**Driverless pallet stacker**

**Who needs it**
- Warehouses that move pallets between floor bays and low racking all day and can't fill the shifts. The truck must find its own way, without guides in the floor.

**What it must do**
- Carry 1,500 kg with the load centre 600 mm from the fork heel, and set it on a shelf 2.5 m high.
- Travel at 1 m/s laden and lift at 0.1 m/s laden.
- Run 8 hours, moving eight pallets an hour, each with 60 m laden, one lift to that shelf and 60 m back, then charge without help.
- Let a person on foot take over, drive and steer by hand. The handle takes a 300 N pull fore and aft.

**What it must fit**
- Pallets of 1,200 x 1,000 x 170 mm on three lengthwise runners, entered from the 1,000 mm side. The two openings lie 75 to 355 mm from the middle, are 125 mm high and have no boards across the floor.
- Doors 2.6 m high.
- One-way lanes: no wider than 1,050 mm.
- Turning radius no more than 2.0 m.
- Goods lift: truck mass no more than 1,100 kg.

**Where it works**
- Indoors, on dry concrete, among people.
- Floor joints with steps of 5 mm, and short ramps of 5 % with the forks low.
- ISO 3691-4 for driverless trucks.

**Volume and maker**
- 200 a year.
- A steel fabricator with its own machine shop. Its lathes are too short for long bars, and at this volume it can't carry press tools or complicated moulds.

# The design

**Where the load stands**

The first question is what keeps 1,500 kg from tipping the truck over its forks. A counterbalanced truck would have its front wheels about 150 mm behind the heel. The load's moment is then 1,500 x 0.75 m, and with its own centre 0.7 m behind those wheels the truck must weigh 1,600 kg just to balance. The goods lift allows 1,100. So wheels must stand under the load. Outriggers outside a 1,000 mm pallet would make the truck about 1.2 m wide, and the lanes allow 1,050. The pallet's openings have no floor boards, so the legs can go inside the forks and enter with them.

That makes height the scarce thing. The lowered fork top is at 85 mm, 40 mm under the pallet's deck. Below the fork's 8 mm deck I have 2 mm of air, then a leg 50 mm high, then 25 mm to the floor. In that height a solid bar is the strongest section, so each leg is one of S355, 100 x 50 mm. The load axle stands 630 mm ahead of the heel and the drive wheel 650 mm behind it. The axle carries 1,500 x 1,250/1,280 = 1,465 kg of payload and about a third of the truck, some 1,780 kg. Each leg bends by 8.75 kN x 655 mm at the toe of the mast's gusset: 5.7 kN m over 41.7 cm³, or 137 MPa.

Each leg ends in a rocker with two 80 mm polyurethane rollers. One roller per leg would carry 890 kg; these carry 446 kg each and are rated for 600. The rocker also shares the load at a joint. Its axles have 3 mm of room at 55 mm from the pivot, which allows a 6 mm step between rollers.

The forks are 8 mm S355 plate, bent to an inverted U, 180 x 60 mm, with 15 mm ribs inside for the first 400 mm. Just beyond the ribs, an evenly spread load gives 6.13 N/mm x 800²/2 = 1.96 kN m and about 130 MPa. At the heel the plain bending stress is about 120 MPa, but the weld toe sees more, by my estimate near 290 MPa. So the heel joints are welded through and the toe on the deck is ground.

**2.8 m of lift under a 2.6 m door**

A single mast would need rails 3.4 m high. Two stages double the travel: the inner mast rises 1,400 mm, and chains over its head lift the carriage 2,800 mm. Closed, the mast is 2,077 mm high over its screws.

One central plunger would stand where the camera's cable runs, and in the view of a person at the tiller. Two plungers of 40 mm, one behind each rail, leave the middle open. They push (2 x 1,620 + 165) kg x 9.81 = 33.4 kN, which over 2,513 mm² is 13.3 MPa; the pump gives 16. Its 9 L/min lifts the forks at 119 mm/s. A full stroke takes 3.5 L from a 5 L tank. At full height a plunger stands 1,800 mm between shelf and head and buckles at about 80 kN, against 20 kN at relief pressure. It's sawn from ground, chromed bar, since a 1,575 mm piece won't go in the lathe; only its ends are worked.

Each chain carries 7.9 kN and breaks at 44. The outer mast takes 14.1 kN m from the payload, and each 120 x 50 x 14 mm channel has 81 cm³, so 87 MPa. The rollers stand 450 mm apart, which puts 14 to 15 kN on each roller of the inner mast.

**One wheel that drives, steers and brakes**

A single 230 mm wheel on the centre line turns 90 degrees each way, so the truck can pivot about its load axle. The bumper's corner then sweeps 1,730 mm. Rigid side castors would lift the drive wheel in a dip. Mine are sprung, press with 870 N each and move 10 mm either way, which leaves about 4.9 kN on the drive wheel.

Rolling resistance at 2 % is 2,455 kg x 9.81 x 0.02 = 480 N. A 5 % ramp makes it 1,690 N, or 194 N m at the wheel. The 1.5 kW motor gives 135 N m continuously and 380 at peak through 30:1, so ramps must stay short. At 3,000 rpm the truck does 1.2 m/s. A crest of 5 % takes 16 mm of the 25 mm ground clearance.

The motor stands upright on the steering axis and turns with the wheel, on top of a slewing ring, so no drive has to pass through the steering joint. A spur pair of 17 and 68 teeth and a bought 6:45 bevel set share one oil bath. Turning the wheel on the spot needs about 0.7 x 4.9 kN x 75/4 mm = 64 N m; the steering servo gives 230 through its 5:1 gear. The spring-applied brake holds 16 x 30/0.115 = 4.2 kN, more than the tyre can grip, so the floor sets the stopping distance.

**Seeing over the load and around the feet**

A navigation scanner on the hood would look into people and racks. I put it on the control box, high on the mast, with its window from 2,308 mm up. It looks over the mast head until the forks are about 460 mm up, so the truck travels with low forks. The box is notched at the back, where the lowered head comes down.

Two safety scanners and a contact edge guard the bumper end. None of these looks past the forks, and even at 0.3 m/s the truck can crush a foot or pin someone against a rack there. So a third safety scanner stands between the legs, on a bracket of 6 mm plate welded to their tie, and the safety controller has inputs for three. Its window lies 92 to 128 mm above the floor, over the 80 mm load rollers. The truck travels with the forks raised 230 mm, which puts a pallet's underside at 190 mm; raised less than 170 mm, the pallet would blind the scanner. Until this scanner is shown to see far enough, the safety controller holds the truck to 0.3 m/s forks first. Before any truck is released for driverless work, trials must show that it stops for people on that side. Even empty, forks raised less than 105 mm narrow its view, and with the forks fully lowered the carriage's own face, which then reaches down to 85 mm, blinds it. So people must be kept clear from the moment the forks are lowered to enter a pallet, and where a pallet on the floor blocks the view as the legs go in under a shelf. Nothing in the model does that yet: it needs another safety sensor that sees past the forks, or the buyer must say whether these bays can be closed to people. A stop opens both main contactors, the brake's lead and the lowering valve's lead.

For a person there's a tiller that steers by wire. A 300 N pull at 490 mm puts 4.5 kN on its stop pin, 33 mm from the hinge. Shared by two 4 mm arm sides, that's 70 MPa of bearing pressure. The hollow spindle bends under 300 N x 605 mm over 1.28 cm³, or 142 MPa; C45 yields at about 305.

**Eight hours in 58 kg**

A lift takes 33 kN x 1.25 m, about 19 Wh at 60 % efficiency. Each round, 60 m at 480 N and 60 m at 190 N, takes as much again. Eight of each an hour, with 7 A for controls, come to about 470 W, or 3.8 kWh a shift. A 24 V, 180 Ah lithium iron phosphate battery holds 4.3 kWh. Contacts on the side plate charge it. All motors at peak draw 355 A and the controls 7, against 360 A from the battery, so the traction controller is held to 130 A of its 150 while the pump runs, and the sum to 342 A.

**Making 200 a year**

Apart from the sawn legs and mast rails, the structure is laser-cut plate, bent where needed and MIG welded: S235 for most of the chassis, S355 for the legs, mast and forks. The seats that need true centres, for slewing ring and steering servo, are cut after welding. The gear case is sand cast in iron with 2 degrees of draft. The hood is 4 mm ABS, vacuum formed over one tool, with 3 degrees on its sides. Only the small covers and the tiller head are injection moulded, and the head's shells open straight along one line.

The drive unit is built on the bench and goes in from below. The carriage slides into the inner mast from below, and both drop into the outer mast. The battery goes in from above, and no fixed cable crosses its way out. The hood slides on from the front; a slot lets it pass the tiller.

**Against the brief**

- 1,500 kg at 600 mm: met for static strength in rails, legs and forks; fatigue at the fork heels, for as many years as the buyer names, and stability at full height, sideways and when braking, to be worked out and tested.
- Shelf at 2.5 m: met, the pallet's underside reaches 2,760 mm.
- Lift speed: met, 119 mm/s at the pump's rated flow.
- Travel at 1 m/s: met bumper first, 1.2 m/s; missed forks first, 0.3 m/s, until the third scanner is shown to see far enough ahead for 1 m/s.
- Pallet: met in size, but with only 10 mm beside each fork's outer edge; whether the truck docks that closely is to be tested, and if not, the forks and the legs inside them must stand closer together.
- Door: met, 2,342 mm over the scanner. Width: met, 920 mm, or 1,000 with the pallet. Turning radius: met, 1,730 mm.
- Mass: 850 kg is usual for this class, but my own sum is near 955; to be weighed.
- 5 mm steps: to be tested; the rollers can follow 6 mm, but a laden truck needs some speed to climb one. From rest the rollers need about 4.8 kN and the motor's peak gives 3.3, so the controls must back it off for a run-up. Ramps: torque met for short ones; grip to be tested.
- Eight pallets an hour: driving at 1 m/s and lifting take about 140 s of each 450; lowering, turns and docking to be timed.
- Eight hours: to be tested; a new battery has about an eighth to spare, so a larger one or charging in breaks must be settled for when it ages. Charging without help: contacts provided, docking to be tested.
- Finding its own way: scanner, camera and computer are in the model; the software isn't yet, and must be proved on site.
- Handle pull: met in the metal parts; the plastic grips to be tested.
- ISO 3691-4: to be assessed, above all the fork side, where the lowered carriage or a pallet on the floor blinds the scanner.

design.py (build123d, millimetres) builds the pieces and their assembly, and ends with product, the parts list, where each made piece names the folder of its shop programs. Its other words: bodies: what moves as one, the first standing still; joins: how the copies of a body hold; joints: a tree, each at 0 in the pose drawn; stops: copies that meet at the end of a range; loops: pins that close a linkage; couples: gears, screws, belts and cables; rolls: how it runs on the floor; springs: their two ends; cables: drawn only; order: each copy with the way it comes from, and how far; show: about six seconds of the product at work; along: threaded on before the wire is fixed; carries: the load of its use; yearly: how many are made in a year; spec: the ratings, loads, sizes and flows of such a product; drives: what moves each axis; tools: tool points with their payload; unit: two parts of one bought reducer or screw. Part 1 of 5:

FILE: design.py
"""Driverless pallet stacker, 1,500 kg. x runs from the fork face toward the fork tips; the near side is -y."""
import math
from functools import cache

from build123d import *


SIDES = (-1, 1)
LIFT = 115
STROKE = 1400

# Chassis
HALF, BELLY, BACK, SIDE_TOP, WALL = 410, 30, -126, 810, 8
BACK_R = 56  # the side plates' rear corners, outside
SKIRT_TOP, SKIRT_JOIN, SKIRT_CORNER, SKIRT_NOSE = 178, -760, -905, -985
SIDE_EDGE = [(-668, SKIRT_TOP), (-598, 745, 110), (-350, 755, 20), (-305, SIDE_TOP)]  # where the hood meets the side plate
DECK_TOP, DECK_T = 80, 6
DECK_RIM = [(-140, 435), (-180, 460, 40), (-310, 460, 60), (-370, 435, 60), (-780, 435, 100), (-880, 450, 100), (-1055, 450, 65)]
EDGE_W, EDGE_H, EDGE_PROUD, EDGE_SPOTS = 24, 40, 10, [(-245, 443), (-580, 418), (-920, 433), (-1038, 200)]  # the contact edge follows the rim, and the steel ends short of it
SCANNER = (-975, 385)
SCANNER_SPOTS = [(-25, 0), (25, 0)]
FORK_SCANNER, LEG_TIE_FRONT = (-70, 0, 60), -120  # the third scanner looks out over the load rollers and beneath the raised load
BULKHEAD, BAY_WALL, BAY_T, BAY_TOP = -305, -472, 6, 740  # rear face of the one, front face of the other
FLOOR_T, WEB_Y, PLATE_Z, PLATE_T = 12, 200, 357, 15  # battery floor, webs and drive plate
HAND_HOLE, HAND_HOLE_Z = 120, 255  # in each web
PLATE_TOP, PLATE_HALF, PLATE_NOSE = PLATE_Z + PLATE_T, 215, -870
CASTOR, CASTOR_H, CASTOR_D, CASTOR_TRAIL, CASTOR_PITCH = (-700, 303), 150, 115, 35, 90
CASTOR_TRAVEL, CASTOR_TUBE, CASTOR_SPRING = 10, 64, (60, 155)  # each way; each spring presses with 870 N, so the drive wheel keeps most of the load
BRIDGE_Y, BRIDGE_Z, BRIDGE_FRONT, BRIDGE_T = 145, 800, -700, 6
BRIDGE_SPOTS = [((BRIDGE_FRONT + BAY_WALL) / 2 + u, s * 180) for s in SIDES for u in (-50, 50)]
WINDOW_Z = 690  # cable window in the bridge legs
BATTERY_X, BATTERY = (BAY_WALL + BAY_T + BULKHEAD - WALL) / 2, (144, 640, 520)
POLE_X, POLE_Y, SOCKET_Y, LIFTING_EYE, FOOT_Y, FOOT_D = -45, 40, 250, (45, 200), 260, 40  # on the battery's lid and under it
BATTERY_TOP, CLAMP_Y, PAD_T = BELLY + FLOOR_T + BATTERY[2], 350, 3
CLAMP_Z = BATTERY_TOP + 0.75 * PAD_T  # the clamp squeezes its pad by a quarter
HOSE_WAY, HARNESS_Y, HARNESS_WAY = (372, 450), 195, (365, 760)  # where hose and cables pass the walls, beside the battery's way out
SCANNER_WAY, PLATE_WAY, EDGE_LEAD = (265, 120), (-520, 358), (-995, 205)
CHARGE_SPOT, CHARGE_PITCH = (-560, 250), 130

# Legs and load rollers
LEG_Y, LEG_W, LEG_H, LEG_TOP, LEG_END = 255, 100, 50, 75, 525
LEG_SCREW_HOLE, LEG_SCREW_SINK = 13.5, 2.24 * 12  # for ISO 10642 M12
GUSSET_Y, GUSSET_L, GUSSET_H, GUSSET_T = 277.5, 80, 120, 15
AXLE_X, PIVOT_Z, TANDEM, CHEEK_T, ROCKER_T = 630, 50, 55, 20, 12
LOAD_D, LOAD_W, LOAD_AXLE, ROCKER_Y = 80, 70, 20, 43

# Mast and carriage, as lowered
MAST_X, MAST_Y, RAIL_D, RAIL_W, RAIL_T, RAIL_L = -165, 305, 120, 50, 14, 1965
INNER_Y, INNER_Z = 253, 85
MAST_BACK, MAST_FRONT, HEAD_Z = MAST_X - RAIL_D / 2, MAST_X + RAIL_D / 2, INNER_Z + RAIL_L
HEAD_T, HEAD_BACK, HEAD_Y = 15, -385, 320
TIE_Z, TIE_H, TIE_T, SHELF_T = 1555, 95, 10, 15
TIE_BEND = 23  # inside
ROLLER_Z, ROLLER_D, ROLLER_W, STUB_D, STUB_COLLAR, STUB_L = (135, 585), 91.8, 25, 35, 6, 36  # rollers are picked by size to suit the rails
STUB_HOLE = 25  # the stubs are welded into these holes
SHEAVE_X, SHEAVE_Z, SHEAVE_PITCH, CHAIN_R, LUG_GAP, LUG_T = -215, 1945, 130, 52, 34, 10
KEEPER_SPOT, KEEPER_GRIP = (19, 0), 6  # a dowel in each sheave pin's head keeps it from turning
CHAIN_PIN_D, CHAIN_PIN_Z, COMB_HALF, COMB_SLOT, COMB_PITCH, COMB_FLOOR = 5.08, 52, 9, 3.4, 6.6, 43  # for an inner link of leaf chain LL 1044, ISO 4347
SHEAVE_Y = (-SHEAVE_PITCH, 0, SHEAVE_PITCH)  # the middle one carries the carriage's cable
INNER_TIE_Z, INNER_TIE_H = (100, 620), 100
VANE_Y, VANE_L, VANE_H, VANE_T, VANE_SCREWS = -60, 37, 60, 10, (55, 85)  # on the lower inner tie
LIMIT_X, LIMIT_LUG_Y, LIMIT_EARLY = -245, -95, 25  # the switch sees the vane from the side, so far before the stroke ends
LIMIT_Z = INNER_TIE_Z[0] + INNER_TIE_H + STROKE - LIMIT_EARLY
GUARD_Y, GUARD_T, GUARD_Z = 287.5, 3, (960, 1235, 1510)
RAM_X, RAM_Y, BARREL_D, BARREL_BORE, PLUNGER_D = -262, 272, 60, 50, 40
BASE_H, NECK_Z, NECK_H, GLAND_H, PORT_Z = 70, 1880, 60, 10, 48
LEAD_IN = (0.5, 2)  # depth and length of the cone on the plunger's top; it starts inside the lips of rod seal and wiper
GUIDE_H, GUIDE_CUP, GUIDE_PLAY = 30, 5, 0.02  # a recess in the guide centres it on the plunger's foot
BLEED_Z, BLEED_SEAT = 10, 32.5  # in the neck, under the gland's O-ring
PORT_D, PORT_PITCH, GLAND_THREAD = 16.66, 1.337, 56  # G3/8 oil ports; M56 x 2
FORK_L, FORK_W, FORK_H, FORK_TOP, FORK_T, FORK_BEND, FORK_TAPER = 1150, 180, 60, 85, 8, 13, 1000
FACE_T, FACE_TOP, RIB_T, RIB_Y = 12, 670, 15, 61.5
HEEL_RIM = 20  # of the face, beside each fork's inner flange
RIB_EYE, RIB_EYE_D = (-50, 150), 20  # the outer ribs hang by this hole for coating
FORK_WINDOW, FACE_RIM, SEATED_HOLE = 170, 80, 26  # over the load rollers; above the windows of the face; for the load switch
ANCHOR_Z, NOSE_X, NOSE_T, NOSE_HALF, NOSE_H, EYE_Z, SEATED_SPOT = 270, 1138, 4, 38, 42, 55, (100, 108)
LEAD_NOTCH, LEAD_NOTCH_W = (LEG_Y - 75.5, EYE_Z), 12  # the lead of each fork's switch passes the face beside the rib
WIRE_SPOT, CAMERA_X, CAMERA_PITCH, LEAD_HOLE = (-160, 60), -45, 110, -110

# Hood
HOOD_TOP, HOOD_BACK, HOOD_HALF, HOOD_R, HOOD_GAP = 925, -310, 417, 110, 5
HOOD_CORE = [(-881, 0), (-787, 592, 490), (-661, HOOD_TOP - HOOD_R, 30)]  # the front's line, one shoulder radius inside
HOOD_BOW = 250  # the front is bowed about an upright here
HOOD_WALL, HOOD_PULL, HOOD_DRAFT, HOOD_BACK_T = 4, 60, 3, 3
HOOD_SIDE_SPOT, HOOD_SEAT_Y, HOOD_TOP_SPOT, STOP_SPOT = (-700, 514), 408, (-480, 58), (-590, -275)
HOOD_SLOT, TONGUE = 80, (-545, 75)  # the hood slides off forward past the tiller; a tongue closes its slot from below
VENT_Z, VENT = range(400, 501, 25), (220, 10)

# Drive unit, about the steering axis
STEER_X, WHEEL_D, WHEEL_W = -650, 230, 75
CASE_IN, CASE_OUT, CASE_TOP, CASE_R, CASE_DRAFT = 42, 128, 245, 90, 2
CHAMBER_FLOOR, COVER_SEAT, COVER_PCD, WHEEL_PCD = 70, 152, 166, 92
INNER_CUP, CROWN_HUB, OUTER_CONE = 52, 76, 122  # backs of the wheel shaft's two bearings, and of the crown wheel between them
MODULE, PINION_TEETH, GEAR_TEETH, BEVEL_RATIO = 2, 17, 68, 7.5
OFFSET = MODULE * (PINION_TEETH + GEAR_TEETH) / 2
GEAR_Z, GEAR_W, PAN_FLOOR, PINION_FLOOR, PAN_TOP = 264, 20, 260, 256, 296
T30207, T30205, T30304 = (35, 72, 18.25), (25, 52, 16.25), (20, 52, 16.25)  # tapered roller bearings
PINION_SHOULDER, GEAR_HUB, SHIM_T = 193, 252, 1  # shims under the pinion's cone and behind the crown wheel are picked by thickness to set the bevel mesh
BEVEL_CUPS = (PINION_SHOULDER + SHIM_T + T30304[2], GEAR_HUB - T30304[2])  # their backs face each other
SLEEVE_D, SLEEVE_Z, FLANGE_D, FLANGE_T = 62, 196, 70, 4
HUB_TAPER, TAPER_Z = 10, 38  # the wheel shaft's end is a cone of 1 in 10
CASE_SPOTS = [(u, OFFSET + v) for u in (-45, 45) for v in (-28, 28)]
PAN_SPOTS = [(s * u, v) for s in SIDES for u, v in ((85, -75), (85, 78), (64, 140))]
CASE_DOWEL, PAN_DOWELS = (48, OFFSET), [(-70, -10), (70, -10)]  # the pan has a round pin, then a diamond pin that is relieved toward it
PAN_DOWEL_D, PAN_DOWEL_L, DIAMOND_LAND, DIAMOND_SHANK = 8, 24, 2.5, 10  # the steering gear covers the shank's shoulder and keeps it in
PAN_END, OIL_LEVEL, BREATHER_SPOT, DRAIN_SPOT = 165, 268, (0, 150), (0, -66)  # case and pan share one bath of gear oil, SAE 80W-90
CORD, GROOVE_W, GROOVE_H = 2, 2.5, 1.55  # the pan's O-rings
STEER_MODULE, STEER_PINION_TEETH, STEER_TEETH, STEER_W, STEER_AT = 3, 23, 115, 19, 225
STEER_CENTRES = STEER_MODULE * (STEER_PINION_TEETH + STEER_TEETH) / 2
SERVO_PITCH, SERVO_PILOT, STEER_PINION_Z, STEER_PINION_W = 74, 60, 295, 24
SLEW_BORE, SLEW_D, SLEW_H, SLEW_INNER, SLEW_OUTER = 160, 295, 35, 184, 270
SLEW_TOP = PLATE_Z + 4  # the floor of the ring's recess
SLEW_Z, SPACER_D = SLEW_TOP - SLEW_H, 204
STOP_R, STOP_AT, STOP_SWING, STOP_D, STOP_L, STOP_PIN_L = 157, 45, 98, 16, 40, 50
MOTOR_D, MOTOR_Z, MOTOR_L, MOTOR_PCD, STATOR_D, STATOR_Z, STACK = 160, SLEW_TOP + 15, 170, 150, 140, 405, 100
SHRINK, STATOR_PIN_Z = 0.09, STATOR_Z + STACK / 2  # the housing is warmed to take the stator, and a pin keys it
MOTOR_BEARINGS, BRAKE_Z, BRAKE_H, BRAKE_PCD, ENCODER_PCD = (346, 535), MOTOR_Z + MOTOR_L + 16, 48.4, 112, 68
FLOATING_SEAT = 52.02  # 52 G6: the upper 6205 slides in it under its wave spring
LEAD_Z, LEAD_AT = STATOR_Z + STACK + 11, (165, 180, 195)
HUB_KEY, CROWN_KEY, GEAR_KEY = (8, 7, 50, 7), (10, 8, 40, 98), (6, 6, 25, 267)  # DIN 6885: width, height, length; its place on the shaft
PINION_KEY, BRAKE_KEY = (5, 5, 16, 273), (6, 6, 16, 572)

# Tiller
TILLER_X, TURRET_Z, TURRET_T, HINGE_X, HINGE_Z, LEAN, SWING = -605, 930, 8, 8, 1000, 6, 80
ARM_L, ARM_D, ARM_W, ARM_T, HUB_R, STRIP_Z, STRIP_T = 390, 70, 60, 4, 48, 90, 5
POST_Z, POST_TOP, POST_R, POST_PCD, SWIVEL_PIN_R, SWIVEL_PIN_D, SENSOR_PCD = BRIDGE_Z + WALL, 888, 52, 88, 42, 10, 110
STRUT_R, STRUT_AT, STRUT_TOP = 33, 135, (-8, 170)  # the gas spring's pins
SWITCH_AT, DRIVE_ZONE = 320, (18, 62)  # the truck drives by hand only while the switch sees the arm's window
TURRET_SPOTS, BOOT_SPOTS, HEAD_SCREW_SPOTS = [(-26, 0), (26, 0)], [(-34, 948), (34, 948)], [(y, z) for y in (-12, 12) for z in (280, 372)]
BOOT_R, BOOT_LOW, BOOT_TOP, BOOT_GAP = 94, HOOD_TOP + 2, 1062, ARM_W / 2 + 1.5
BOOT_T, BOOT_SHUT_OFF = 3, 3.5  # the foot leans so many degrees, since the mould's halves shut along it
SEAM_X, SHELL_T, GRIP_D, DRAFT = -25, 3.5, 28, 2
POD = [(255, 17, 67, 80, 10), (300, 22, 70, 90, 22), (360, 32, 68, 108, 32), (420, 39, 67, 110, 34), (465, 35, 63, 98, 34), (490, 22, 50, 76, 28)]  # height, depth before and behind the seam, width, corner
LOOP = [(25, 296), (135, 296), (192, 355), (155, 428), (25, 428)]
GRIP_SCREW_SPOTS = [(s * y, z) for s in SIDES for y, z in ((90, LOOP[0][1]), (90, LOOP[-1][1]))]
BUTTON_SEAT, BUTTON_WALL, BUTTON_SPOTS, CONTROLS_X, THROTTLE_SEAT = -65, 8, [(-13, 432), (13, 432), (0, 408)], -11, (52, 460)

# Control box
BOX_FRONT, BOX_LOW, BOX_TOP, BOX_Y, BOX_T = -575, 1545, 2050, 313, 2
LINK_Y = MAST_Y + TIE_T  # shims fill the gap between box and links
NOTCH, NOTCH_LOW, BOX_BEVEL, BOX_R = (-405, 1962), 1880, 45, 40
DOOR_Z, LINK_SPOTS = (1600, 1975), [(-328, 1578), (-328, 1627)]
DOOR_SPOTS = [(y, z) for z in DOOR_Z for y in (-280, 0, 280)]
DISPLAY_Z, DISPLAY, KEY_SPOT, START_SPOT = 1850, (192, 138), (-60, 1690), (60, 1690)
SIDE_LAMP, ROOF_LAMP, SIDE_STOP, PANEL_HOLE = (-522, 1980), (-468, 280), (-482, 1603), 22.3
COWL_R, COWL_H, COWL_T = 80, 66, 3
LIDAR_X, LIDAR_Z, STALK_W, STALK_T, AERIAL_SPOT = -445, 2236, 50, 3, (-480, 150)
BOX_SLOT_SPOT, BOX_SLOT = (-560, 1875), (70, 8)
GROMMET_Z = (1720, 1800)
GROMMET_SPOTS = [(s * HARNESS_Y, z) for s in SIDES for z in GROMMET_Z]

# Electrics: middle (y, z), then width, height and depth of each case
PANEL, PANEL_T = ((-278, 562), (234, 345)), 8
CONTACTORS = {"Upper contactor": ((-220, 670), (56, 70, 65)), "Lower contactor": ((-220, 585), (56, 70, 65))}
POWER_UNITS = {"Traction controller": ((-278, 475), (170, 120, 55)), "Steering drive": ((-335, 585), (80, 70, 35)), "Main fuse": ((-335, 675), (90, 50, 30)), **CONTACTORS}
WALL_UNITS = {"Battery plug": ((-10, 675), (100, 70, 34)), "Horn": ((0, 560), (70, 60, 30)), "Junction": ((96, 600), (50, 220, 30)), "Safety controller": ((-96, 535), (60, 200, 55))}
TRAY, TRAY_T = ((0, 1745), (364, 250)), 5
BOX_UNITS = {"Computer": ((-70, 1800), (160, 90, 50)), "Box junction": ((-130, 1690), (45, 90, 30)), "Converter": ((-45, 1690), (60, 80, 35)), "Network switch": ((42, 1690), (40, 90, 70)), "Radio": ((122, 1690), (55, 80, 30))}
BOARD_SPOT, BOARD, BOARD_T, BOARD_INSET, STANDOFF = (98, 1800), (120, 80), 1.6, 4, 10
SUPPLY_PLUG, HARNESS_PLUG, LIMIT_PLUG, BUS_PLUG, LAMP_PLUGS = (48, 0), (-48, 0), (0, -30), (26, -30), [(10, 30), (-10, 30), (30, 30), (-30, 30)]
PUMP_X, PUMP_Y, PUMP_Z, PUMP_PITCH = -552, 275, 570, 160

# The load
PALLET, WOOD_PALLET, PALLET_X, PALLET_DECK, CARTON = (1200, 1000, 170), (1200, 800, 144), 5, 45, (240, 400, 315)
PALLET_Z = FORK_TOP + 2 * LIFT + PALLET_DECK - PALLET[2]

TIGHT, SNUG = 0.01, 0.04  # on the radius of what is pressed in: ground and turned seats; plastics and seals
WELD_PLAY = 0.5  # what welded faces may stray
CLINCH = {4: (5.4, 7.9, 2), 6: (8.7, 11, 4)}  # self-clinching nuts: hole, body and its height
PITCH = {3: 0.5, 4: 0.7, 5: 0.8, 6: 1.0, 8: 1.25, 10: 1.5, 12: 1.75, 16: 2.0}
UP, DOWN, AFT, FORE = (0, 0, 1), (0, 0, -1), (1, 0, 0), (-1, 0, 0)
ON_BASE = (Align.CENTER, Align.CENTER, Align.MIN)
HANGING = (Align.CENTER, Align.CENTER, Align.MAX)


# Sketches and features that many pieces share

def outline(*corners):
    """A closed outline; a corner is (u, v), or (u, v, radius)."""
    with BuildSketch() as sketch:
        Polygon(*[c[:2] for c in corners], align=None)
        for c in corners:
            if len(c) > 2:
                fillet(sketch.vertices().sort_by_distance((*c[:2], 0))[0], c[2])
    return sketch.face() if sketch.face().normal_at().Z > 0 else -sketch.face()


def rectangle(u0, u1, v0, v1, *radius):
    return outline((u0, v0, *radius), (u1, v0, *radius), (u1, v1, *radius), (u0, v1, *radius))


def both_halves(*corners):
    """The corners, then their mirror images in v."""
    return [*corners, *[(c[0], -c[1], *c[2:]) for c in corners[::-1] if c[1]]]


def beside(line, gap):
    """The same line of corners, moved to its left."""
    ways = [(Vector(b[:2]) - Vector(a[:2])).normalized() for a, b in zip(line, line[1:])]
    moved = []
    for corner, a, b in zip(line, [ways[0], *ways], [*ways, ways[-1]]):
        point = Vector(corner[:2]) + Vector(-a.Y - b.Y, a.X + b.X) * gap / (1 + a.dot(b))
        moved.append((point.X, point.Y, *[r - math.copysign(gap, a.cross(b).Z * gap) for r in corner[2:]]))
    return moved


def band(thickness, *line):
    """The section of a bent sheet that lies left of the line."""
    return outline(*line, *beside(line, thickness)[::-1])


def section(*corners):
    """Half of a round piece, about z; a corner is (radius, z), or (radius, z, chamfer)."""
    points = []
    for before, corner, after in zip(corners[-1:] + corners[:-1], corners, corners[1:] + corners[:1]):
        here = Vector(corner[:2])
        points += [tuple(here + (Vector(n[:2]) - here).normalized() * corner[2])[:2] for n in (before, after)] if len(corner) > 2 else [corner]
    return Plane.XZ * outline(*points)


def teeth(module, count):
    """Involute teeth of 20 degrees, one of them on +x."""
    pitch, angle = module * count / 2, math.radians(20)
    base, root, tip = pitch * math.cos(angle), pitch - 1.25 * module, pitch + module
    involute = lambda r: math.tan(a := math.acos(min(1, base / r))) - a
    half = lambda r: math.degrees((math.pi / 2 - 0.04) / count + involute(pitch) - involute(r))
    radii = [max(base, root) + (tip - max(base, root)) * f for f in (0, 0.12, 0.35, 0.65, 1)]
    with BuildSketch() as sketch:
        with BuildLine():
            for k in range(count):
                mid, step = 360 * k / count, 360 / count
                for way in SIDES:
                    Spline(*[polar(r, mid + way * half(r)) for r in radii])
                    if base > root:
                        Line(polar(root, mid + way * half(root)), polar(base, mid + way * half(base)))
                ThreePointArc(polar(tip, mid - half(tip)), polar(tip, mid), polar(tip, mid + half(tip)))
                ThreePointArc(polar(root, mid + half(root)), polar(root, mid + step / 2), polar(root, mid + step - half(root)))
        make_face()
    return sketch.face()


def polar(radius, angle):
    return radius * math.cos(math.radians(angle)), radius * math.sin(math.radians(angle))


def circle_of(diameter, count, first=0):
    return [polar(diameter / 2, first + 360 * k / count) for k in range(count)]


def corners_of(middle, width, height):
    return [(middle[0] + u * width / 2, middle[1] + v * height / 2) for u in SIDES for v in SIDES]


def paired(*spots):
    """Each spot on the near side, then on the far side."""
    return [(u, s * v) for s in SIDES for u, v in spots]


def aim(point, way, x=None):
    """A place whose z points this way."""
    return Plane(origin=point, x_dir=x or (Vector(UP).cross(Vector(way)) if way[0] else AFT), z_dir=way).location


def behind(places, thickness):
    """The other face of the panel that these places are on."""
    return [place * Pos(0, 0, -thickness) * Rot(180, 0, 0) for place in places]


def holes(diameter, spots, plane=Plane.XY, depth=2500):
    with Locations(*[plane.location * Pos(*spot) for spot in spots]):
        Hole(diameter / 2, depth)


def tapped(diameter, depth, places):
    """Blind threads that run down z from each place, with the tap drill's room beyond them."""
    core, bottom = round(diameter - PITCH[diameter], 1) / 2, -depth - 3 * PITCH[diameter]
    with Locations(*places):
        add(revolve(section((0, 0), (diameter / 2, 0), (diameter / 2, -depth), (core, -depth), (core, bottom), (0, bottom - 0.6 * core)), Axis.Z, mode=Mode.PRIVATE), mode=Mode.SUBTRACT)


def drilled(diameter, depth, places):
    """Blind holes that run down z from each place and end in the drill's point."""
    r = diameter / 2
    with Locations(*places):
        add(revolve(section((0, 0), (r, 0), (r, -depth), (0, -depth - 0.6 * r)), Axis.Z, mode=Mode.PRIVATE), mode=Mode.SUBTRACT)


def key_place(shaft, key):
    """The floor of a keyway on the +x side of a shaft along z."""
    return aim((shaft / 2 - {5: 3, 6: 3.5, 8: 4, 10: 5}[key[0]], 0, key[3]), AFT, UP)


def shaft_keyway(shaft, key):
    with BuildSketch(mode=Mode.PRIVATE) as slot:
        SlotOverall(key[2], key[0] - 2 * TIGHT)  # P9
    extrude(key_place(shaft, key) * slot.face(), key[1], mode=Mode.SUBTRACT)


def keyway_reach(bore, key):
    return bore / 2 + {5: 2.3, 6: 2.8, 8: 3.3, 10: 3.3}[key[0]]


def hub_keyway(bore, key):
    extrude(rectangle(0, keyway_reach(bore, key), -key[0] / 2, key[0] / 2), 1000, both=True, mode=Mode.SUBTRACT)


def lugs_of(unit):
    """The screw holes in the feet of an electric unit, on its panel."""
    (y, z), (width, height, _) = unit
    return corners_of((y, z), width + 14, height - 16) if width > 100 else [(y + s * (width / 2 + 7), z) for s in SIDES]


# Chassis, MIG welded

SKIRT_LINE = both_halves((SKIRT_JOIN, HALF), (SKIRT_CORNER, HALF, 108), (SKIRT_NOSE, 0, 1000))
SKIRT_SLANT = math.atan2(SKIRT_CORNER - SKIRT_NOSE, HALF)
INSIDE = HALF - WALL
SERVO_SPOT = (STEER_X + polar(STEER_CENTRES, STEER_AT)[0], polar(STEER_CENTRES, STEER_AT)[1])
STOP_PIN_SPOTS = [polar(STOP_R, STOP_AT + s * STOP_SWING) for s in SIDES]
PANEL_SPOTS = corners_of(PANEL[0], PANEL[1][0] - 24, PANEL[1][1] - 24)
PUMP_SPOTS = corners_of((PUMP_Y, PUMP_Z + 30), PUMP_PITCH, 36)
BULKHEAD_WAYS = [HOSE_WAY, *[(s * HARNESS_WAY[0], HARNESS_WAY[1]) for s in SIDES]]
BACK_SPOTS = [(s * 250, SIDE_TOP - 15) for s in SIDES]
CHARGE_SPOTS = [(CHARGE_SPOT[0] + s * CHARGE_PITCH / 2, CHARGE_SPOT[1]) for s in SIDES]
WIRE_SPOTS = [(WIRE_SPOT[0], WIRE_SPOT[1] + s * 42) for s in SIDES]


def skirt_x(y):
    return SKIRT_NOSE + abs(y) * math.tan(SKIRT_SLANT)


def side_plate(s):
    with BuildPart() as plate:
        extrude(Plane.XY.offset(BELLY) * band(s * WALL, (BACK, s * MAST_Y), (BACK, s * HALF, BACK_R), (SKIRT_JOIN, s * HALF)), SIDE_TOP - BELLY)
        extrude(Plane.XZ * outline((SKIRT_JOIN, SKIRT_TOP), *SIDE_EDGE, (SKIRT_JOIN, SIDE_TOP)), 2 * HALF, both=True, mode=Mode.SUBTRACT)
        if s > 0:  # for the charging contacts
            holes(6, CHARGE_SPOTS, Plane.XZ)
            holes(30, [CHARGE_SPOT], Plane.XZ)
    return plate.part


def make_near_side_plate():
    return side_plate(-1)


def make_far_side_plate():
    return side_plate(1)


def make_skirt():
    with BuildPart() as skirt:
        extrude(Plane.XY.offset(BELLY) * band(WALL, *SKIRT_LINE), SKIRT_TOP - BELLY)
        with Locations(*[aim((skirt_x(SCANNER_WAY[0]), s * SCANNER_WAY[0], SCANNER_WAY[1]), (-math.cos(SKIRT_SLANT), s * math.sin(SKIRT_SLANT), 0)) for s in SIDES]):
            Hole(11, 2 * WALL)  # for the scanners' cables
    return skirt.part


@cache
def make_bumper_deck():
    """One half; the other is the same piece turned over."""
    rim = beside(both_halves(*DECK_RIM), EDGE_PROUD)[:len(DECK_RIM)]
    with BuildPart() as deck:
        extrude(outline((rim[0][0], 0), *rim, (rim[-1][0], 0)), DECK_T / 2, both=True)
        extrude(outline((BACK, HALF, BACK_R), *SKIRT_LINE[1:-1], (BACK, -HALF, BACK_R)), DECK_T, both=True, mode=Mode.SUBTRACT)
        holes(6.6, [(SCANNER[0] + u, SCANNER[1] + v) for u, v in SCANNER_SPOTS])
        holes(6.6, EDGE_SPOTS)
        holes(12, [EDGE_LEAD])  # for the contact edge's lead
    return deck.part


def make_bulkhead():
    with BuildPart() as wall:
        extrude(Plane.YZ * rectangle(-INSIDE, INSIDE, BELLY, SIDE_TOP), -WALL)
        holes(30, BULKHEAD_WAYS, Plane.YZ)
        holes(6, BACK_SPOTS, Plane.YZ)
    return wall.part


def make_battery_wall():
    with BuildPart() as wall:
        extrude(Plane.YZ * rectangle(-INSIDE, INSIDE, BELLY, BAY_TOP), BAY_T)
        holes(30, [HOSE_WAY], Plane.YZ)
        holes(6, PANEL_SPOTS, Plane.YZ)
        holes(6, PUMP_SPOTS, Plane.YZ)
        holes(5, [spot for unit in WALL_UNITS.values() for spot in lugs_of(unit)], Plane.YZ)
    return wall.part


def make_battery_floor():
    with BuildPart() as floor:
        extrude(rectangle(BAY_WALL + BAY_T, BULKHEAD - WALL, -INSIDE, INSIDE), FLOOR_T)
        holes(20, paired((BATTERY_X, 360)))  # drains
        holes(FOOT_D + 1, paired((BATTERY_X, FOOT_Y)))
    return floor.part


@cache
def make_battery_lug():
    with BuildPart() as lug:
        extrude(rectangle(BAY_WALL + BAY_T, BULKHEAD - WALL, -28, 28), -FLOOR_T)
        holes(8, [(BATTERY_X, 0)])
    return lug.part


def make_battery_clamp():
    with BuildPart() as bar:
        extrude(rectangle(-20, 20, -CLAMP_Y - 20, CLAMP_Y + 20, 6), BAY_T)
        holes(9, paired((0, CLAMP_Y)))
    return bar.part


@cache
def make_drive_web():
    nose = round(skirt_x(WEB_Y + WALL / 2) + WALL / math.cos(SKIRT_SLANT) + 0.05, 1)
    with BuildPart() as web:
        extrude(Plane.XZ * outline((nose, BELLY), (BAY_WALL, BELLY), (BAY_WALL, PLATE_Z), (-865, PLATE_Z), (nose, SKIRT_TOP - 6)), WALL / 2, both=True)
        holes(HAND_HOLE, [(STEER_X, HAND_HOLE_Z)], Plane.XZ)
    return web.part


def make_drive_plate():
    with BuildPart() as plate:
        extrude(outline(*both_halves((BAY_WALL, PLATE_HALF), (PLATE_NOSE, PLATE_HALF, 10))), PLATE_T)
        with Locations((STEER_X, 0)):
            Hole(116)
        about = Plane((STEER_X, 0, 0))
        holes(SLEW_D + 0.05, [(0, 0)], about, SLEW_TOP - PLATE_Z)  # the ring's seat and the servo's pilot are bored together after welding
        holes(SERVO_PILOT, [SERVO_SPOT])
        holes(11, circle_of(SLEW_OUTER, 8, 22.5), about)
        holes(STOP_D, STOP_PIN_SPOTS, about)
        holes(12.5, [polar(STOP_R, STOP_AT)], about)
        holes(6, corners_of(SERVO_SPOT, SERVO_PITCH, SERVO_PITCH))
    return plate.part


@cache
def make_drive_wing():
    """It ties the drive plate to a side plate; the near one is the same piece turned over."""
    with BuildPart() as wing:
        extrude(outline((BAY_WALL, PLATE_HALF), (BAY_WALL, INSIDE), (-630, INSIDE), (-745, PLATE_HALF)), WALL / 2, both=True)
        holes(40, [PLATE_WAY])
    return wing.part


@cache
def make_castor_plate():
    with BuildPart() as plate:
        extrude(rectangle(-100, 100, WEB_Y + WALL / 2 - CASTOR[1], INSIDE - CASTOR[1]), FLOOR_T)
        Hole(CASTOR_TUBE / 2 + 0.5)
        holes(8, corners_of((0, 0), CASTOR_PITCH, CASTOR_PITCH))
    return plate.part


@cache
def make_bridge_leg():
    middle = (BRIDGE_FRONT + BAY_WALL) / 2
    with BuildPart() as leg:
        extrude(Plane.YZ * band(BRIDGE_T, (BRIDGE_Y + 58, BRIDGE_Z), (BRIDGE_Y, BRIDGE_Z, 14), (BRIDGE_Y, PLATE_TOP)), BAY_WALL - middle, both=True)
        holes(6, [(x - middle, y) for x, y in BRIDGE_SPOTS if y > 0])
        extrude(Plane.XZ * rectangle(-70, 70, WINDOW_Z - 45, WINDOW_Z + 60, 20), HALF, both=True, mode=Mode.SUBTRACT)
    return leg.part


def make_bridge_top():
    with BuildPart() as top:
        extrude(rectangle(-75, 85, -200, 200, 10), WALL)
        holes(60.2, [(0, 0)])
        holes(6.6, [(x - TILLER_X, y) for x, y in BRIDGE_SPOTS])
        holes(6.6, circle_of(POST_PCD, 4, 45))
        holes(4, circle_of(SENSOR_PCD, 2, 90))
    return top.part


@cache
def make_side_deck():
    with BuildPart() as deck:
        extrude(outline((BULKHEAD, MAST_Y), (BACK - WALL, MAST_Y), (BACK - WALL, INSIDE, BACK_R - WALL), (BULKHEAD, INSIDE)), WALL / 2, both=True)
    return deck.part


@cache
def make_hood_tab():
    with BuildPart() as tab:
        extrude(Plane.XZ * rectangle(-15, 105, -18, 18, 5), BAY_T / 2, both=True)
        holes(6, [(0, 0)], Plane.XZ)
    return tab.part


# Legs, with a rocker of two load rollers at each end

def leg(s):
    with BuildPart() as bar:
        extrude(Plane.YZ.offset(BULKHEAD) * rectangle(-LEG_W / 2, LEG_W / 2, -LEG_H / 2, LEG_H / 2), LEG_END - BULKHEAD)
        with Locations(aim((RAM_X, s * (RAM_Y - LEG_Y), -LEG_H / 2), DOWN)):  # the cylinder's screw goes in from below
            CounterSinkHole(LEG_SCREW_HOLE / 2, LEG_SCREW_SINK / 2, counter_sink_angle=90)
    return bar.part


def make_near_leg():
    return leg(-1)


def make_far_leg():
    return leg(1)


@cache
def make_leg_gusset():
    with BuildPart() as gusset:
        extrude(Plane.XZ * outline((0, 0), (GUSSET_L, 0), (GUSSET_L, 10), (10, GUSSET_H), (0, GUSSET_H)), GUSSET_T / 2, both=True)
    return gusset.part


@cache
def make_leg_cheek():
    with BuildPart() as cheek:
        extrude(Plane.XZ * outline((-200, -LEG_H / 2), (TANDEM + 28, -LEG_H / 2), (TANDEM + 28, LEG_H / 2, 22), (-200, LEG_H / 2)), CHEEK_T / 2, both=True)
        holes(23, [(0, 0)], Plane.XZ)
        with BuildSketch(Plane.XZ):  # the rollers' axles end in these notches, which limit the rocking
            with Locations((-TANDEM, -LEG_H / 2), (TANDEM, -LEG_H / 2)):
                SlotOverall(2 * (LOAD_D / 2 + LOAD_AXLE / 2 + 3 - PIVOT_Z + LEG_H / 2), LOAD_AXLE + 4, rotation=90)
        extrude(amount=CHEEK_T, both=True, mode=Mode.SUBTRACT)
    return cheek.part


ROCKER_SPOTS = [(-TANDEM, LOAD_D / 2 - PIVOT_Z), (0, 0), (TANDEM, LOAD_D / 2 - PIVOT_Z)]
ROCKER_TOP, ROCKER_END = 21, TANDEM + 21
SET_SCREW_PLACES = [aim((0, 0, ROCKER_TOP), UP), *[aim((s * ROCKER_END, 0, ROCKER_SPOTS[0][1]), (s, 0, 0)) for s in SIDES]]


@cache
def make_rocker():
    with BuildPart() as rocker:
        extrude(Plane.XZ * rectangle(-ROCKER_END, ROCKER_END, -32, ROCKER_TOP, 14), ROCKER_T / 2, both=True)
        holes(LOAD_AXLE, ROCKER_SPOTS, Plane.XZ)
        with Locations(*SET_SCREW_PLACES):
            Hole(3, 14)
    return rocker.part


@cache
def make_load_axle():
    r, half = LOAD_AXLE / 2 - 0.01, LEG_W / 2 + CHEEK_T
    with BuildPart() as pin:
        revolve(section((0, -half), (r, -half, 1), (r, half, 1), (0, half)), Axis.Z)
    return pin.part


@cache
def make_leg_tie():
    with BuildPart() as tie:
        extrude(rectangle(BULKHEAD, LEG_TIE_FRONT, LEG_W / 2 - LEG_Y, LEG_Y - LEG_W / 2), WALL)
        holes(5, WIRE_SPOTS)
    return tie.part


def make_scanner_bracket():
    """It stands against the leg tie's front edge, and is narrow enough to leave the height encoder free."""
    x, y, top = FORK_SCANNER
    with BuildPart() as bracket:
        extrude(Plane.XZ * band(DECK_T, (x + 45, top), (LEG_TIE_FRONT, top, 14), (LEG_TIE_FRONT, BELLY)), 25, both=True)
        holes(6.6, [(x + u, y + v) for u, v in SCANNER_SPOTS])
    return bracket.part


@cache
def make_mast_pad():
    with BuildPart() as pad:
        extrude(rectangle(-RAIL_D / 2, RAIL_D / 2, -17, 17, 3), INNER_Z - LEG_TOP)
    return pad.part


# Mast

def rail_section():
    return outline((-RAIL_D / 2, 0), (RAIL_D / 2, 0), (RAIL_D / 2, RAIL_W), (RAIL_D / 2 - RAIL_T, RAIL_W), (RAIL_D / 2 - RAIL_T, RAIL_T), (RAIL_T - RAIL_D / 2, RAIL_T), (RAIL_T - RAIL_D / 2, RAIL_W), (-RAIL_D / 2, RAIL_W))


@cache
def make_outer_rail():
    with BuildPart() as rail:
        extrude(rail_section(), RAIL_L)
    return rail.part


@cache
def make_inner_rail():
    with BuildPart() as rail:
        extrude(rail_section(), RAIL_L)
        holes(STUB_HOLE, [(0, z - INNER_Z) for z in ROLLER_Z], Plane.XZ)
    return rail.part


def make_mast_tie():
    with BuildPart() as tie:
        extrude(band(TIE_T, *both_halves((MAST_BACK + 35, MAST_Y + TIE_T), (BULKHEAD, MAST_Y + TIE_T, TIE_BEND + TIE_T))), TIE_H)
    return tie.part


def make_mast_shelf():
    """It anchors the chains, and its notches hold the cylinders."""
    with BuildPart() as shelf:
        extrude(rectangle(BULKHEAD + TIE_T, MAST_BACK - 3, 20 - RAM_Y, RAM_Y - 20), -SHELF_T)
        holes(BARREL_D + 1, paired((RAM_X, RAM_Y)))
        holes(17, paired((SHEAVE_X - CHAIN_R, SHEAVE_PITCH)))
        holes(26, paired((RAM_X, HARNESS_Y)))
        holes(17, [(SHEAVE_X - CHAIN_R, 0)])
    return shelf.part


def make_limit_lug():
    with BuildPart() as lug:
        top = TIE_Z + TIE_H - SHELF_T - LIMIT_Z
        extrude(Plane.XZ * outline((-16, top), (-16, -16, 6), (16, -16, 6), (16, top)), BAY_T / 2, both=True)
        holes(12.5, [(0, 0)], Plane.XZ)
    return lug.part


def make_limit_vane():
    with BuildPart() as vane:
        extrude(Plane.XZ * rectangle(-VANE_L, 0, INNER_TIE_H - VANE_H, INNER_TIE_H), VANE_T / 2, both=True)
        tapped(5, 15, [aim((0, 0, z), AFT) for z in VANE_SCREWS])
    return vane.part


@cache
def make_guard_post():
    with BuildPart() as post:
        extrude(Plane.YZ * rectangle(-12.5, 12.5, SIDE_TOP - 50, TIE_Z), WALL)
        holes(5, [(0, z) for z in GUARD_Z], Plane.YZ)
    return post.part


def make_mast_guard():
    with BuildPart() as guard:
        extrude(Plane.YZ * rectangle(-MAST_Y, MAST_Y, HOOD_TOP + 5, BOX_LOW - 5, 10), -GUARD_T)
        holes(6, [(s * GUARD_Y, z) for s in SIDES for z in GUARD_Z], Plane.YZ)
    return guard.part


@cache
def make_box_link():
    with BuildPart() as link:
        extrude(Plane.XZ * rectangle(-345, MAST_BACK + 15, TIE_Z, TIE_Z + TIE_H, 5), BAY_T / 2, both=True)
        holes(9, LINK_SPOTS, Plane.XZ)
    return link.part


@cache
def make_inner_tie():
    with BuildPart() as tie:
        extrude(Plane.YZ * rectangle(RAIL_W - INNER_Y, INNER_Y - RAIL_W, 0, INNER_TIE_H), FLOOR_T)
        holes(5.5, [(VANE_Y, z) for z in VANE_SCREWS], Plane.YZ)
    return tie.part


def make_head_plate():
    with BuildPart() as plate:
        extrude(outline(*both_halves((MAST_FRONT, HEAD_Y), (HEAD_BACK, HEAD_Y), (HEAD_BACK, 220, 20), (-325, 160, 20))), HEAD_T)
        holes(13.5, paired((RAM_X, RAM_Y)))
    return plate.part


@cache
def make_head_cheek():
    with BuildPart() as cheek:
        extrude(Plane.XZ * outline((MAST_FRONT, 0), (HEAD_BACK, 0), (HEAD_BACK, -48, 10), (-310, -105, 10), (MAST_FRONT, -105, 10)), TIE_T / 2, both=True)
    return cheek.part


def make_head_beam():
    with BuildPart() as beam:
        extrude(Plane.YZ * rectangle(TIE_T - HEAD_Y, HEAD_Y - TIE_T, -85, 0), FLOOR_T)
    return beam.part


@cache
def make_sheave_lug():
    with BuildPart() as lug:
        extrude(Plane.XZ * outline((-35, HEAD_Z - SHEAVE_Z), (-35, -35, 30), (35, -35, 30), (35, HEAD_Z - SHEAVE_Z)), LUG_T / 2, both=True)
        holes(25.25, [(0, 0)], Plane.XZ)  # each pair is welded on a mandrel, and the pin slips in
        holes(5.25, [KEEPER_SPOT], Plane.XZ)
    return lug.part


@cache
def make_sheave():
    tread = CHAIN_R - 7
    with BuildPart() as sheave:
        revolve(section((28, -15), (55, -15, 1), (55, -10), (tread, -10), (tread, 10), (55, 10), (55, 15, 1), (31 - TIGHT, 15, 0.8), (31 - TIGHT, -12.7), (28, -12.7)), Axis.Z)
    return sheave.part


def headed_pin(diameter, grip, groove, width, over, head, high):
    """A pin that a DIN 471 circlip holds; its head bears at z = 0."""
    r = diameter / 2 + over
    with BuildPart() as pin:
        revolve(section((0, high), (head / 2, high, 0.8), (head / 2, 0), (r, 0), (r, -grip), (groove / 2, -grip), (groove / 2, -grip - width), (r, -grip - width), (r, -grip - 4, 0.8), (0, -grip - 4)), Axis.Z)
    return pin.part


@cache
def make_sheave_pin():
    with BuildPart() as pin:
        add(headed_pin(25, LUG_GAP + 2 * LUG_T + WELD_PLAY, 23.9, 1.3, -TIGHT, 49, KEEPER_GRIP))
        holes(5, [KEEPER_SPOT])
    return pin.part


@cache
def make_sheave_spacer():
    length = (LUG_GAP - WELD_PLAY) / 2 - 12.7
    with BuildPart() as spacer:
        revolve(section((12.6, 0), (17, 0), (17, length), (12.6, length)), Axis.Z)
    return spacer.part


@cache
def make_roller_stub():
    """The spigot fills the rail's web and is ground flush after welding, since the carriage's thrust rollers run over it."""
    r, groove = STUB_D / 2, STUB_COLLAR + ROLLER_W
    with BuildPart() as stub:
        revolve(section((0, -RAIL_T), (12.4, -RAIL_T, 1), (12.4, 0), (22.5, 0), (22.5, STUB_COLLAR), (r, STUB_COLLAR), (r, groove), (16.5, groove), (16.5, groove + 1.6), (r, groove + 1.6), (r, STUB_L, 0.8),
                        (10 - 2 * TIGHT, STUB_L, 0.5), (10 - 2 * TIGHT, STUB_L - 14), (0, STUB_L - 14)), Axis.Z)
    return stub.part


@cache
def make_chain_anchor():
    with BuildPart() as anchor:
        revolve(section((0, -45), (8, -45, 1.5), (8, 21), (6.5, 21), (6.5, 25), (12, 25), (12, 60, 1), (0, 60)), Axis.Z)
        with Locations(*[(0, s * (COMB_HALF + 5), 35) for s in SIDES]):
            Box(30, 10, 25, align=ON_BASE, mode=Mode.SUBTRACT)
        with Locations(*[(0, s * COMB_PITCH / 2, COMB_FLOOR) for s in SIDES]):  # each slot takes a pair of the chain's plates
            Box(30, COMB_SLOT, 25, align=ON_BASE, mode=Mode.SUBTRACT)
        holes(5.1, [(0, CHAIN_PIN_Z)], Plane.XZ)
    return anchor.part


# Lift cylinders

GUIDE_TOP = NECK_Z - STROKE  # the guide meets the gland at the end of the stroke


@cache
def make_cylinder_base():
    with BuildPart() as base:
        revolve(section((0, 0), (BARREL_D / 2, 0, 1), (BARREL_D / 2, BASE_H), (24.9, BASE_H), (24.9, BASE_H + 8, 1), (5, BASE_H + 8), (5, PORT_Z - 2), (0, PORT_Z - 5)), Axis.Z)
        tapped(12, 24, [aim((0, 0, 0), DOWN)])
        holes(15.2, [(0, PORT_Z)], Plane.XZ)
        for s in SIDES:
            holes(PORT_D, [(0, PORT_Z)], Plane.XZ.offset(s * BARREL_D / 2), 18)
            holes(23, [(0, PORT_Z)], Plane.XZ.offset(s * BARREL_D / 2), 3)
    return base.part


@cache
def make_cylinder_tube():
    with BuildPart() as tube:
        Cylinder(BARREL_D / 2, NECK_Z - LEG_TOP - BASE_H, align=ON_BASE)
        Hole(BARREL_BORE / 2)
    return tube.part


@cache
def make_cylinder_neck():
    with BuildPart() as neck:
        revolve(section((30.1, -8), (33, -8), (33, NECK_H, 0.5), (GLAND_THREAD / 2, NECK_H, 0.5), (GLAND_THREAD / 2, NECK_H - 22), (28.3, NECK_H - 22), (28.3, NECK_H - 27), (25, NECK_H - 27, 1), (25, 0), (30.1, 0)), Axis.Z)
        holes(10, [(0, BLEED_Z)], Plane.XZ.offset(-BLEED_SEAT - 1), 1)
        holes(5, [(0, BLEED_Z)], Plane.XZ.offset(-BLEED_SEAT), 9)
    return neck.part


@cache
def make_cylinder_gland():
    r, top = PLUNGER_D / 2 + 0.04, NECK_H + GLAND_H
    with BuildPart() as gland:
        revolve(section((r, 0, 1), (24.96, 0, 1), (24.96, 20), (23.4, 20), (23.4, 22.7), (24.96, 22.7), (24.96, NECK_H - 21), (GLAND_THREAD / 2, NECK_H - 21, 1.5), (GLAND_THREAD / 2, NECK_H - 4), (26.5, NECK_H - 4), (26.5, NECK_H), (33, NECK_H), (33, top, 1),
                        (24, top), (24, top - 5), (r, top - 5), (r, 52), (23, 52), (23, 45), (r, 45)), Axis.Z)
        drilled(4, 4, [Pos(x, y, top) for x, y in circle_of(57, 2)])  # for a pin spanner
    return gland.part


@cache
def make_plunger():
    with BuildPart() as rod:
        r, top, (deep, long) = PLUNGER_D / 2, HEAD_Z - GUIDE_TOP, LEAD_IN
        revolve(section((0, -GUIDE_CUP), (r, -GUIDE_CUP, deep), (r, top - long), (r - deep, top), (0, top)), Axis.Z)
        tapped(12, 24, [aim((0, 0, -GUIDE_CUP), DOWN), Pos(0, 0, top)])
    return rod.part


@cache
def make_plunger_guide():
    with BuildPart() as guide:
        cup = PLUNGER_D / 2 + GUIDE_PLAY
        revolve(section((6.75, -GUIDE_CUP), (cup, -GUIDE_CUP), (cup, 0, 0.5), (24.85, 0, 0.5), (24.85, -GUIDE_H, 0.5), (6.75, -GUIDE_H)), Axis.Z)
        holes(3, circle_of(45, 6))  # oil passes to the plunger's side
    return guide.part


# Carriage, MIG welded. Each fork butts on the face and is welded through, and that seam's toe on the deck is ground.
# For 100 mm each way from the heel the ribs are welded through to deck and face; the welder grinds the bevels

UNDER_FORK, RIB_LOW = FORK_TOP - FORK_T, FORK_TOP - FORK_H  # at the heel the ribs are flush with the fork's flanges
RIB_FOOT = [(-FACE_T, UNDER_FORK), (400, UNDER_FORK), (400, 55), (250, RIB_LOW)]
CARRIAGE_Y = LEG_Y - RIB_Y + RIB_T / 2


@cache
def make_fork():
    half, flat = FORK_W / 2, FORK_W / 2 - FORK_T - FORK_BEND
    with BuildPart() as fork:
        extrude(Plane.YZ * band(FORK_T, (half, -FORK_H), (half, 0, FORK_BEND + FORK_T), (-half, 0, FORK_BEND + FORK_T), (-half, -FORK_H)), FORK_TAPER)
        extrude(outline(*both_halves((FORK_TAPER, flat - 2), (FORK_TAPER + 32, half - 8, 30), (FORK_L, NOSE_HALF + 4, 12))), -FORK_T)
        extrude(rectangle(AXLE_X - FORK_WINDOW / 2, AXLE_X + FORK_WINDOW / 2, -38, 38, 15), -FORK_T, mode=Mode.SUBTRACT)  # clears the load rollers
    return fork.part


@cache
def make_fork_nose():
    """It carries the fork's flanges on to the tip, so that it stiffens the tongue and leads into the pallet."""
    slant = math.atan2(FORK_W / 2 - NOSE_HALF, NOSE_X - FORK_TAPER)
    start, deep, flat = FORK_TAPER + NOSE_T * math.sin(slant), FORK_H - FORK_T, NOSE_X - 25
    with BuildPart() as nose:
        extrude(band(NOSE_T, *both_halves((start, -FORK_W / 2), (NOSE_X, -NOSE_HALF, 8))), -deep)
        extrude(Plane.XZ * outline((start + 10, -deep), (flat, -NOSE_H), (FORK_L, -NOSE_H), (FORK_L, -deep)), FORK_W, both=True, mode=Mode.SUBTRACT)
        holes(18.5, [(0, EYE_Z - UNDER_FORK)], Plane.YZ)
    return nose.part


@cache
def make_outer_rib():
    with BuildPart() as rib:
        extrude(Plane.XZ * outline(*RIB_FOOT, (-90, RIB_LOW, 20), (-90, FACE_TOP, 30), (-FACE_T, FACE_TOP)), RIB_T / 2, both=True)
        holes(RIB_EYE_D, [RIB_EYE], Plane.XZ)
    return rib.part


@cache
def make_carriage_side():
    with BuildPart() as side:
        extrude(Plane.XZ * outline(*RIB_FOOT, (-95, RIB_LOW, 15), (-110, 90, 15), (-200, 90, 15), (-200, 625, 15), (-FACE_T, 625)), RIB_T / 2, both=True)
        holes(STUB_HOLE, [(MAST_X, z) for z in ROLLER_Z], Plane.XZ)
    return side.part


def make_carriage_face():
    """It reaches down behind the forks' flanges, and is notched there for the ribs and the legs."""
    edge, tab, notch = LEG_Y + FORK_W / 2, LEG_Y - FORK_W / 2 - HEEL_RIM, RIB_Y + RIB_T / 2 + WELD_PLAY
    with BuildPart() as face:
        extrude(Plane.YZ * outline((-edge, RIB_LOW), (-tab, RIB_LOW, 10), (-tab, FORK_TOP, 20), (tab, FORK_TOP, 20), (tab, RIB_LOW, 10), (edge, RIB_LOW), (edge, FACE_TOP, 20), (-edge, FACE_TOP, 20)), -FACE_T)
        with BuildSketch(Plane.YZ):
            for s in SIDES:
                add(rectangle(s * LEG_Y - notch, s * LEG_Y + notch, RIB_LOW, UNDER_FORK))
                SlotCenterPoint((s * (LEG_Y - notch), LEAD_NOTCH[1]), (s * LEAD_NOTCH[0], LEAD_NOTCH[1]), LEAD_NOTCH_W)
        extrude(amount=-FACE_T, mode=Mode.SUBTRACT)
        for y0, y1, low in ((-160, 160, ANCHOR_Z + 8), (-290, -220, 330), (220, 290, 330)):
            extrude(Plane.YZ * rectangle(y0, y1, low, FACE_TOP - FACE_RIM, 20), -FACE_T, mode=Mode.SUBTRACT)
        holes(SEATED_HOLE, [SEATED_SPOT], Plane.YZ)
    return face.part


def make_switch_plate():
    """It holds the load switch behind the face, where the pallet can't strike it."""
    with BuildPart() as plate:
        extrude(Plane.YZ * rectangle(-20, 20, -20, 20, 4), -NOSE_T)
        holes(18.5, [(0, 0)], Plane.YZ)
    return plate.part


def make_anchor_plate():
    with BuildPart() as plate:
        extrude(rectangle(-195, -FACE_T, RIB_T - CARRIAGE_Y, CARRIAGE_Y - RIB_T), -SHELF_T)
        holes(17, paired((SHEAVE_X + CHAIN_R, SHEAVE_PITCH)))
        holes(22, [(LEAD_HOLE, 0)])
        holes(5, [*paired((CAMERA_X, CAMERA_PITCH / 2)), WIRE_SPOT])
    return plate.part


# Hood, vacuum formed

HOOD_EDGE = beside(SIDE_EDGE, HOOD_GAP)
HOOD_LOW = SKIRT_TOP + HOOD_GAP

@cache
def hood_body(inset=0):
    """The hood's outside, or what lies so far inside it; it runs on past the trimmed edges."""
    upright = Axis((HOOD_BOW, 0, 0), UP)
    pull = Vector(0, 0, 1).rotate(Axis.Y, -HOOD_PULL)
    with BuildPart() as body:
        revolve((Plane.XZ * outline(*HOOD_CORE, (0, HOOD_TOP - HOOD_R), (0, 0))).rotate(upright, -40), upright, 80)
        for s in SIDES:
            split(bisect_by=Plane((-520, s * (HOOD_HALF - HOOD_R), 500), z_dir=Vector(0, s, 0) + pull * math.tan(math.radians(HOOD_DRAFT))), keep=Keep.BOTTOM)
        split(bisect_by=Plane.YZ.offset(-200), keep=Keep.BOTTOM)
        split(bisect_by=Plane.XY.offset(60), keep=Keep.TOP)
        offset(amount=HOOD_R - inset, kind=Kind.ARC)
    return body.part


def hood_cutout():
    foot, (x, z) = Vector(HOOD_EDGE[0]) * 1.05 - Vector(HOOD_EDGE[1][:2]) * 0.05, HOOD_EDGE[-1]
    return Plane.XZ * outline((foot.X, foot.Y), *HOOD_EDGE[1:], (x + 100, z), (x + 100, foot.Y))


def make_hood():
    with BuildPart() as hood:
        add(hood_body())
        add(hood_body(HOOD_WALL), mode=Mode.SUBTRACT)
        split(bisect_by=Plane.YZ.offset(HOOD_BACK), keep=Keep.BOTTOM)
        split(bisect_by=Plane.XY.offset(HOOD_LOW), keep=Keep.TOP)
        extrude(hood_cutout(), 2 * HALF, both=True, mode=Mode.SUBTRACT)
        top = Plane.XY.offset(HOOD_TOP)
        holes(HOOD_SLOT, [(TILLER_X, 0)], top, 10)
        extrude(top * rectangle(TILLER_X, 0, -HOOD_SLOT / 2, HOOD_SLOT / 2), -10, mode=Mode.SUBTRACT)
        holes(PANEL_HOLE, [STOP_SPOT], top, 10)
        holes(8, paired(HOOD_TOP_SPOT), top, 10)
        holes(8, [HOOD_SIDE_SPOT], Plane.XZ)
        for s in SIDES:
            holes(14, [HOOD_SIDE_SPOT], Plane.XZ.offset(s * (HOOD_SEAT_Y + 5)), 5)
        with BuildSketch(Plane.YZ.offset(STEER_X)):
            with Locations(*[(0, z) for z in VENT_Z]):
                SlotOverall(*VENT)
        extrude(amount=-400, mode=Mode.SUBTRACT)
    return hood.part


def make_hood_back():
    """It closes the hood toward the mast and carries its top."""
    x, top, half = BULKHEAD - WALL, HOOD_TOP - HOOD_WALL, INSIDE - 2
    with BuildPart() as back:
        extrude(Plane.YZ.offset(x) * outline((-half, SIDE_TOP - 30), (half, SIDE_TOP - 30), (half, top - 10, 95), (-half, top - 10, 95)), -HOOD_BACK_T)
        extrude(Plane.XZ * band(HOOD_BACK_T, (x, top - 10), (x, top, 6), (x - 45, top)), 270, both=True)
        extrude(Plane.XY.offset(top) * outline(*both_halves((x - 40, TONGUE[1]), (*TONGUE, 15))), -HOOD_BACK_T)
        holes(6.6, BACK_SPOTS, Plane.YZ)
        holes(CLINCH[6][0], paired(HOOD_TOP_SPOT), Plane.XY.offset(top), 5)
    return back.part


# Drive unit. Pieces on the wheel's axis have z along it and y up.

AXLE_Z = WHEEL_D / 2


CASE_BORE = [(26 - SNUG, CASE_IN), (26 - SNUG, INNER_CUP), (36 - TIGHT, INNER_CUP), (36 - TIGHT, CASE_OUT - 9), (COVER_SEAT / 2, CASE_OUT - 9), (COVER_SEAT / 2, CASE_OUT - 1.5), (COVER_SEAT / 2 + 0.6, CASE_OUT)]  # seats of seal, bearing and cover


def case_outside(past=0):
    """The gear case as cast, with so much stock on its open face."""
    with BuildPart() as blank:
        top = CASE_TOP - AXLE_Z + 6
        rim = Plane.XY.offset(CASE_OUT) * outline((-64, top), (-CASE_R - 3, 30, 100), (-CASE_R - 3, -CASE_R, 88), (CASE_R + 3, -CASE_R, 88), (CASE_R + 3, 30, 100), (64, top))
        extrude(-rim, CASE_OUT - CASE_IN, taper=CASE_DRAFT)
        if past:
            extrude(rim, past)
    return blank.part


def case_chamber(past=0):
    with BuildPart() as chamber:
        revolve(Plane.XZ * outline((0, CHAMBER_FLOOR), (72.5, CHAMBER_FLOOR, 5), (74.5 + past / 29, CASE_OUT + past), (0, CASE_OUT + past)), Axis.Z)
    return chamber.part
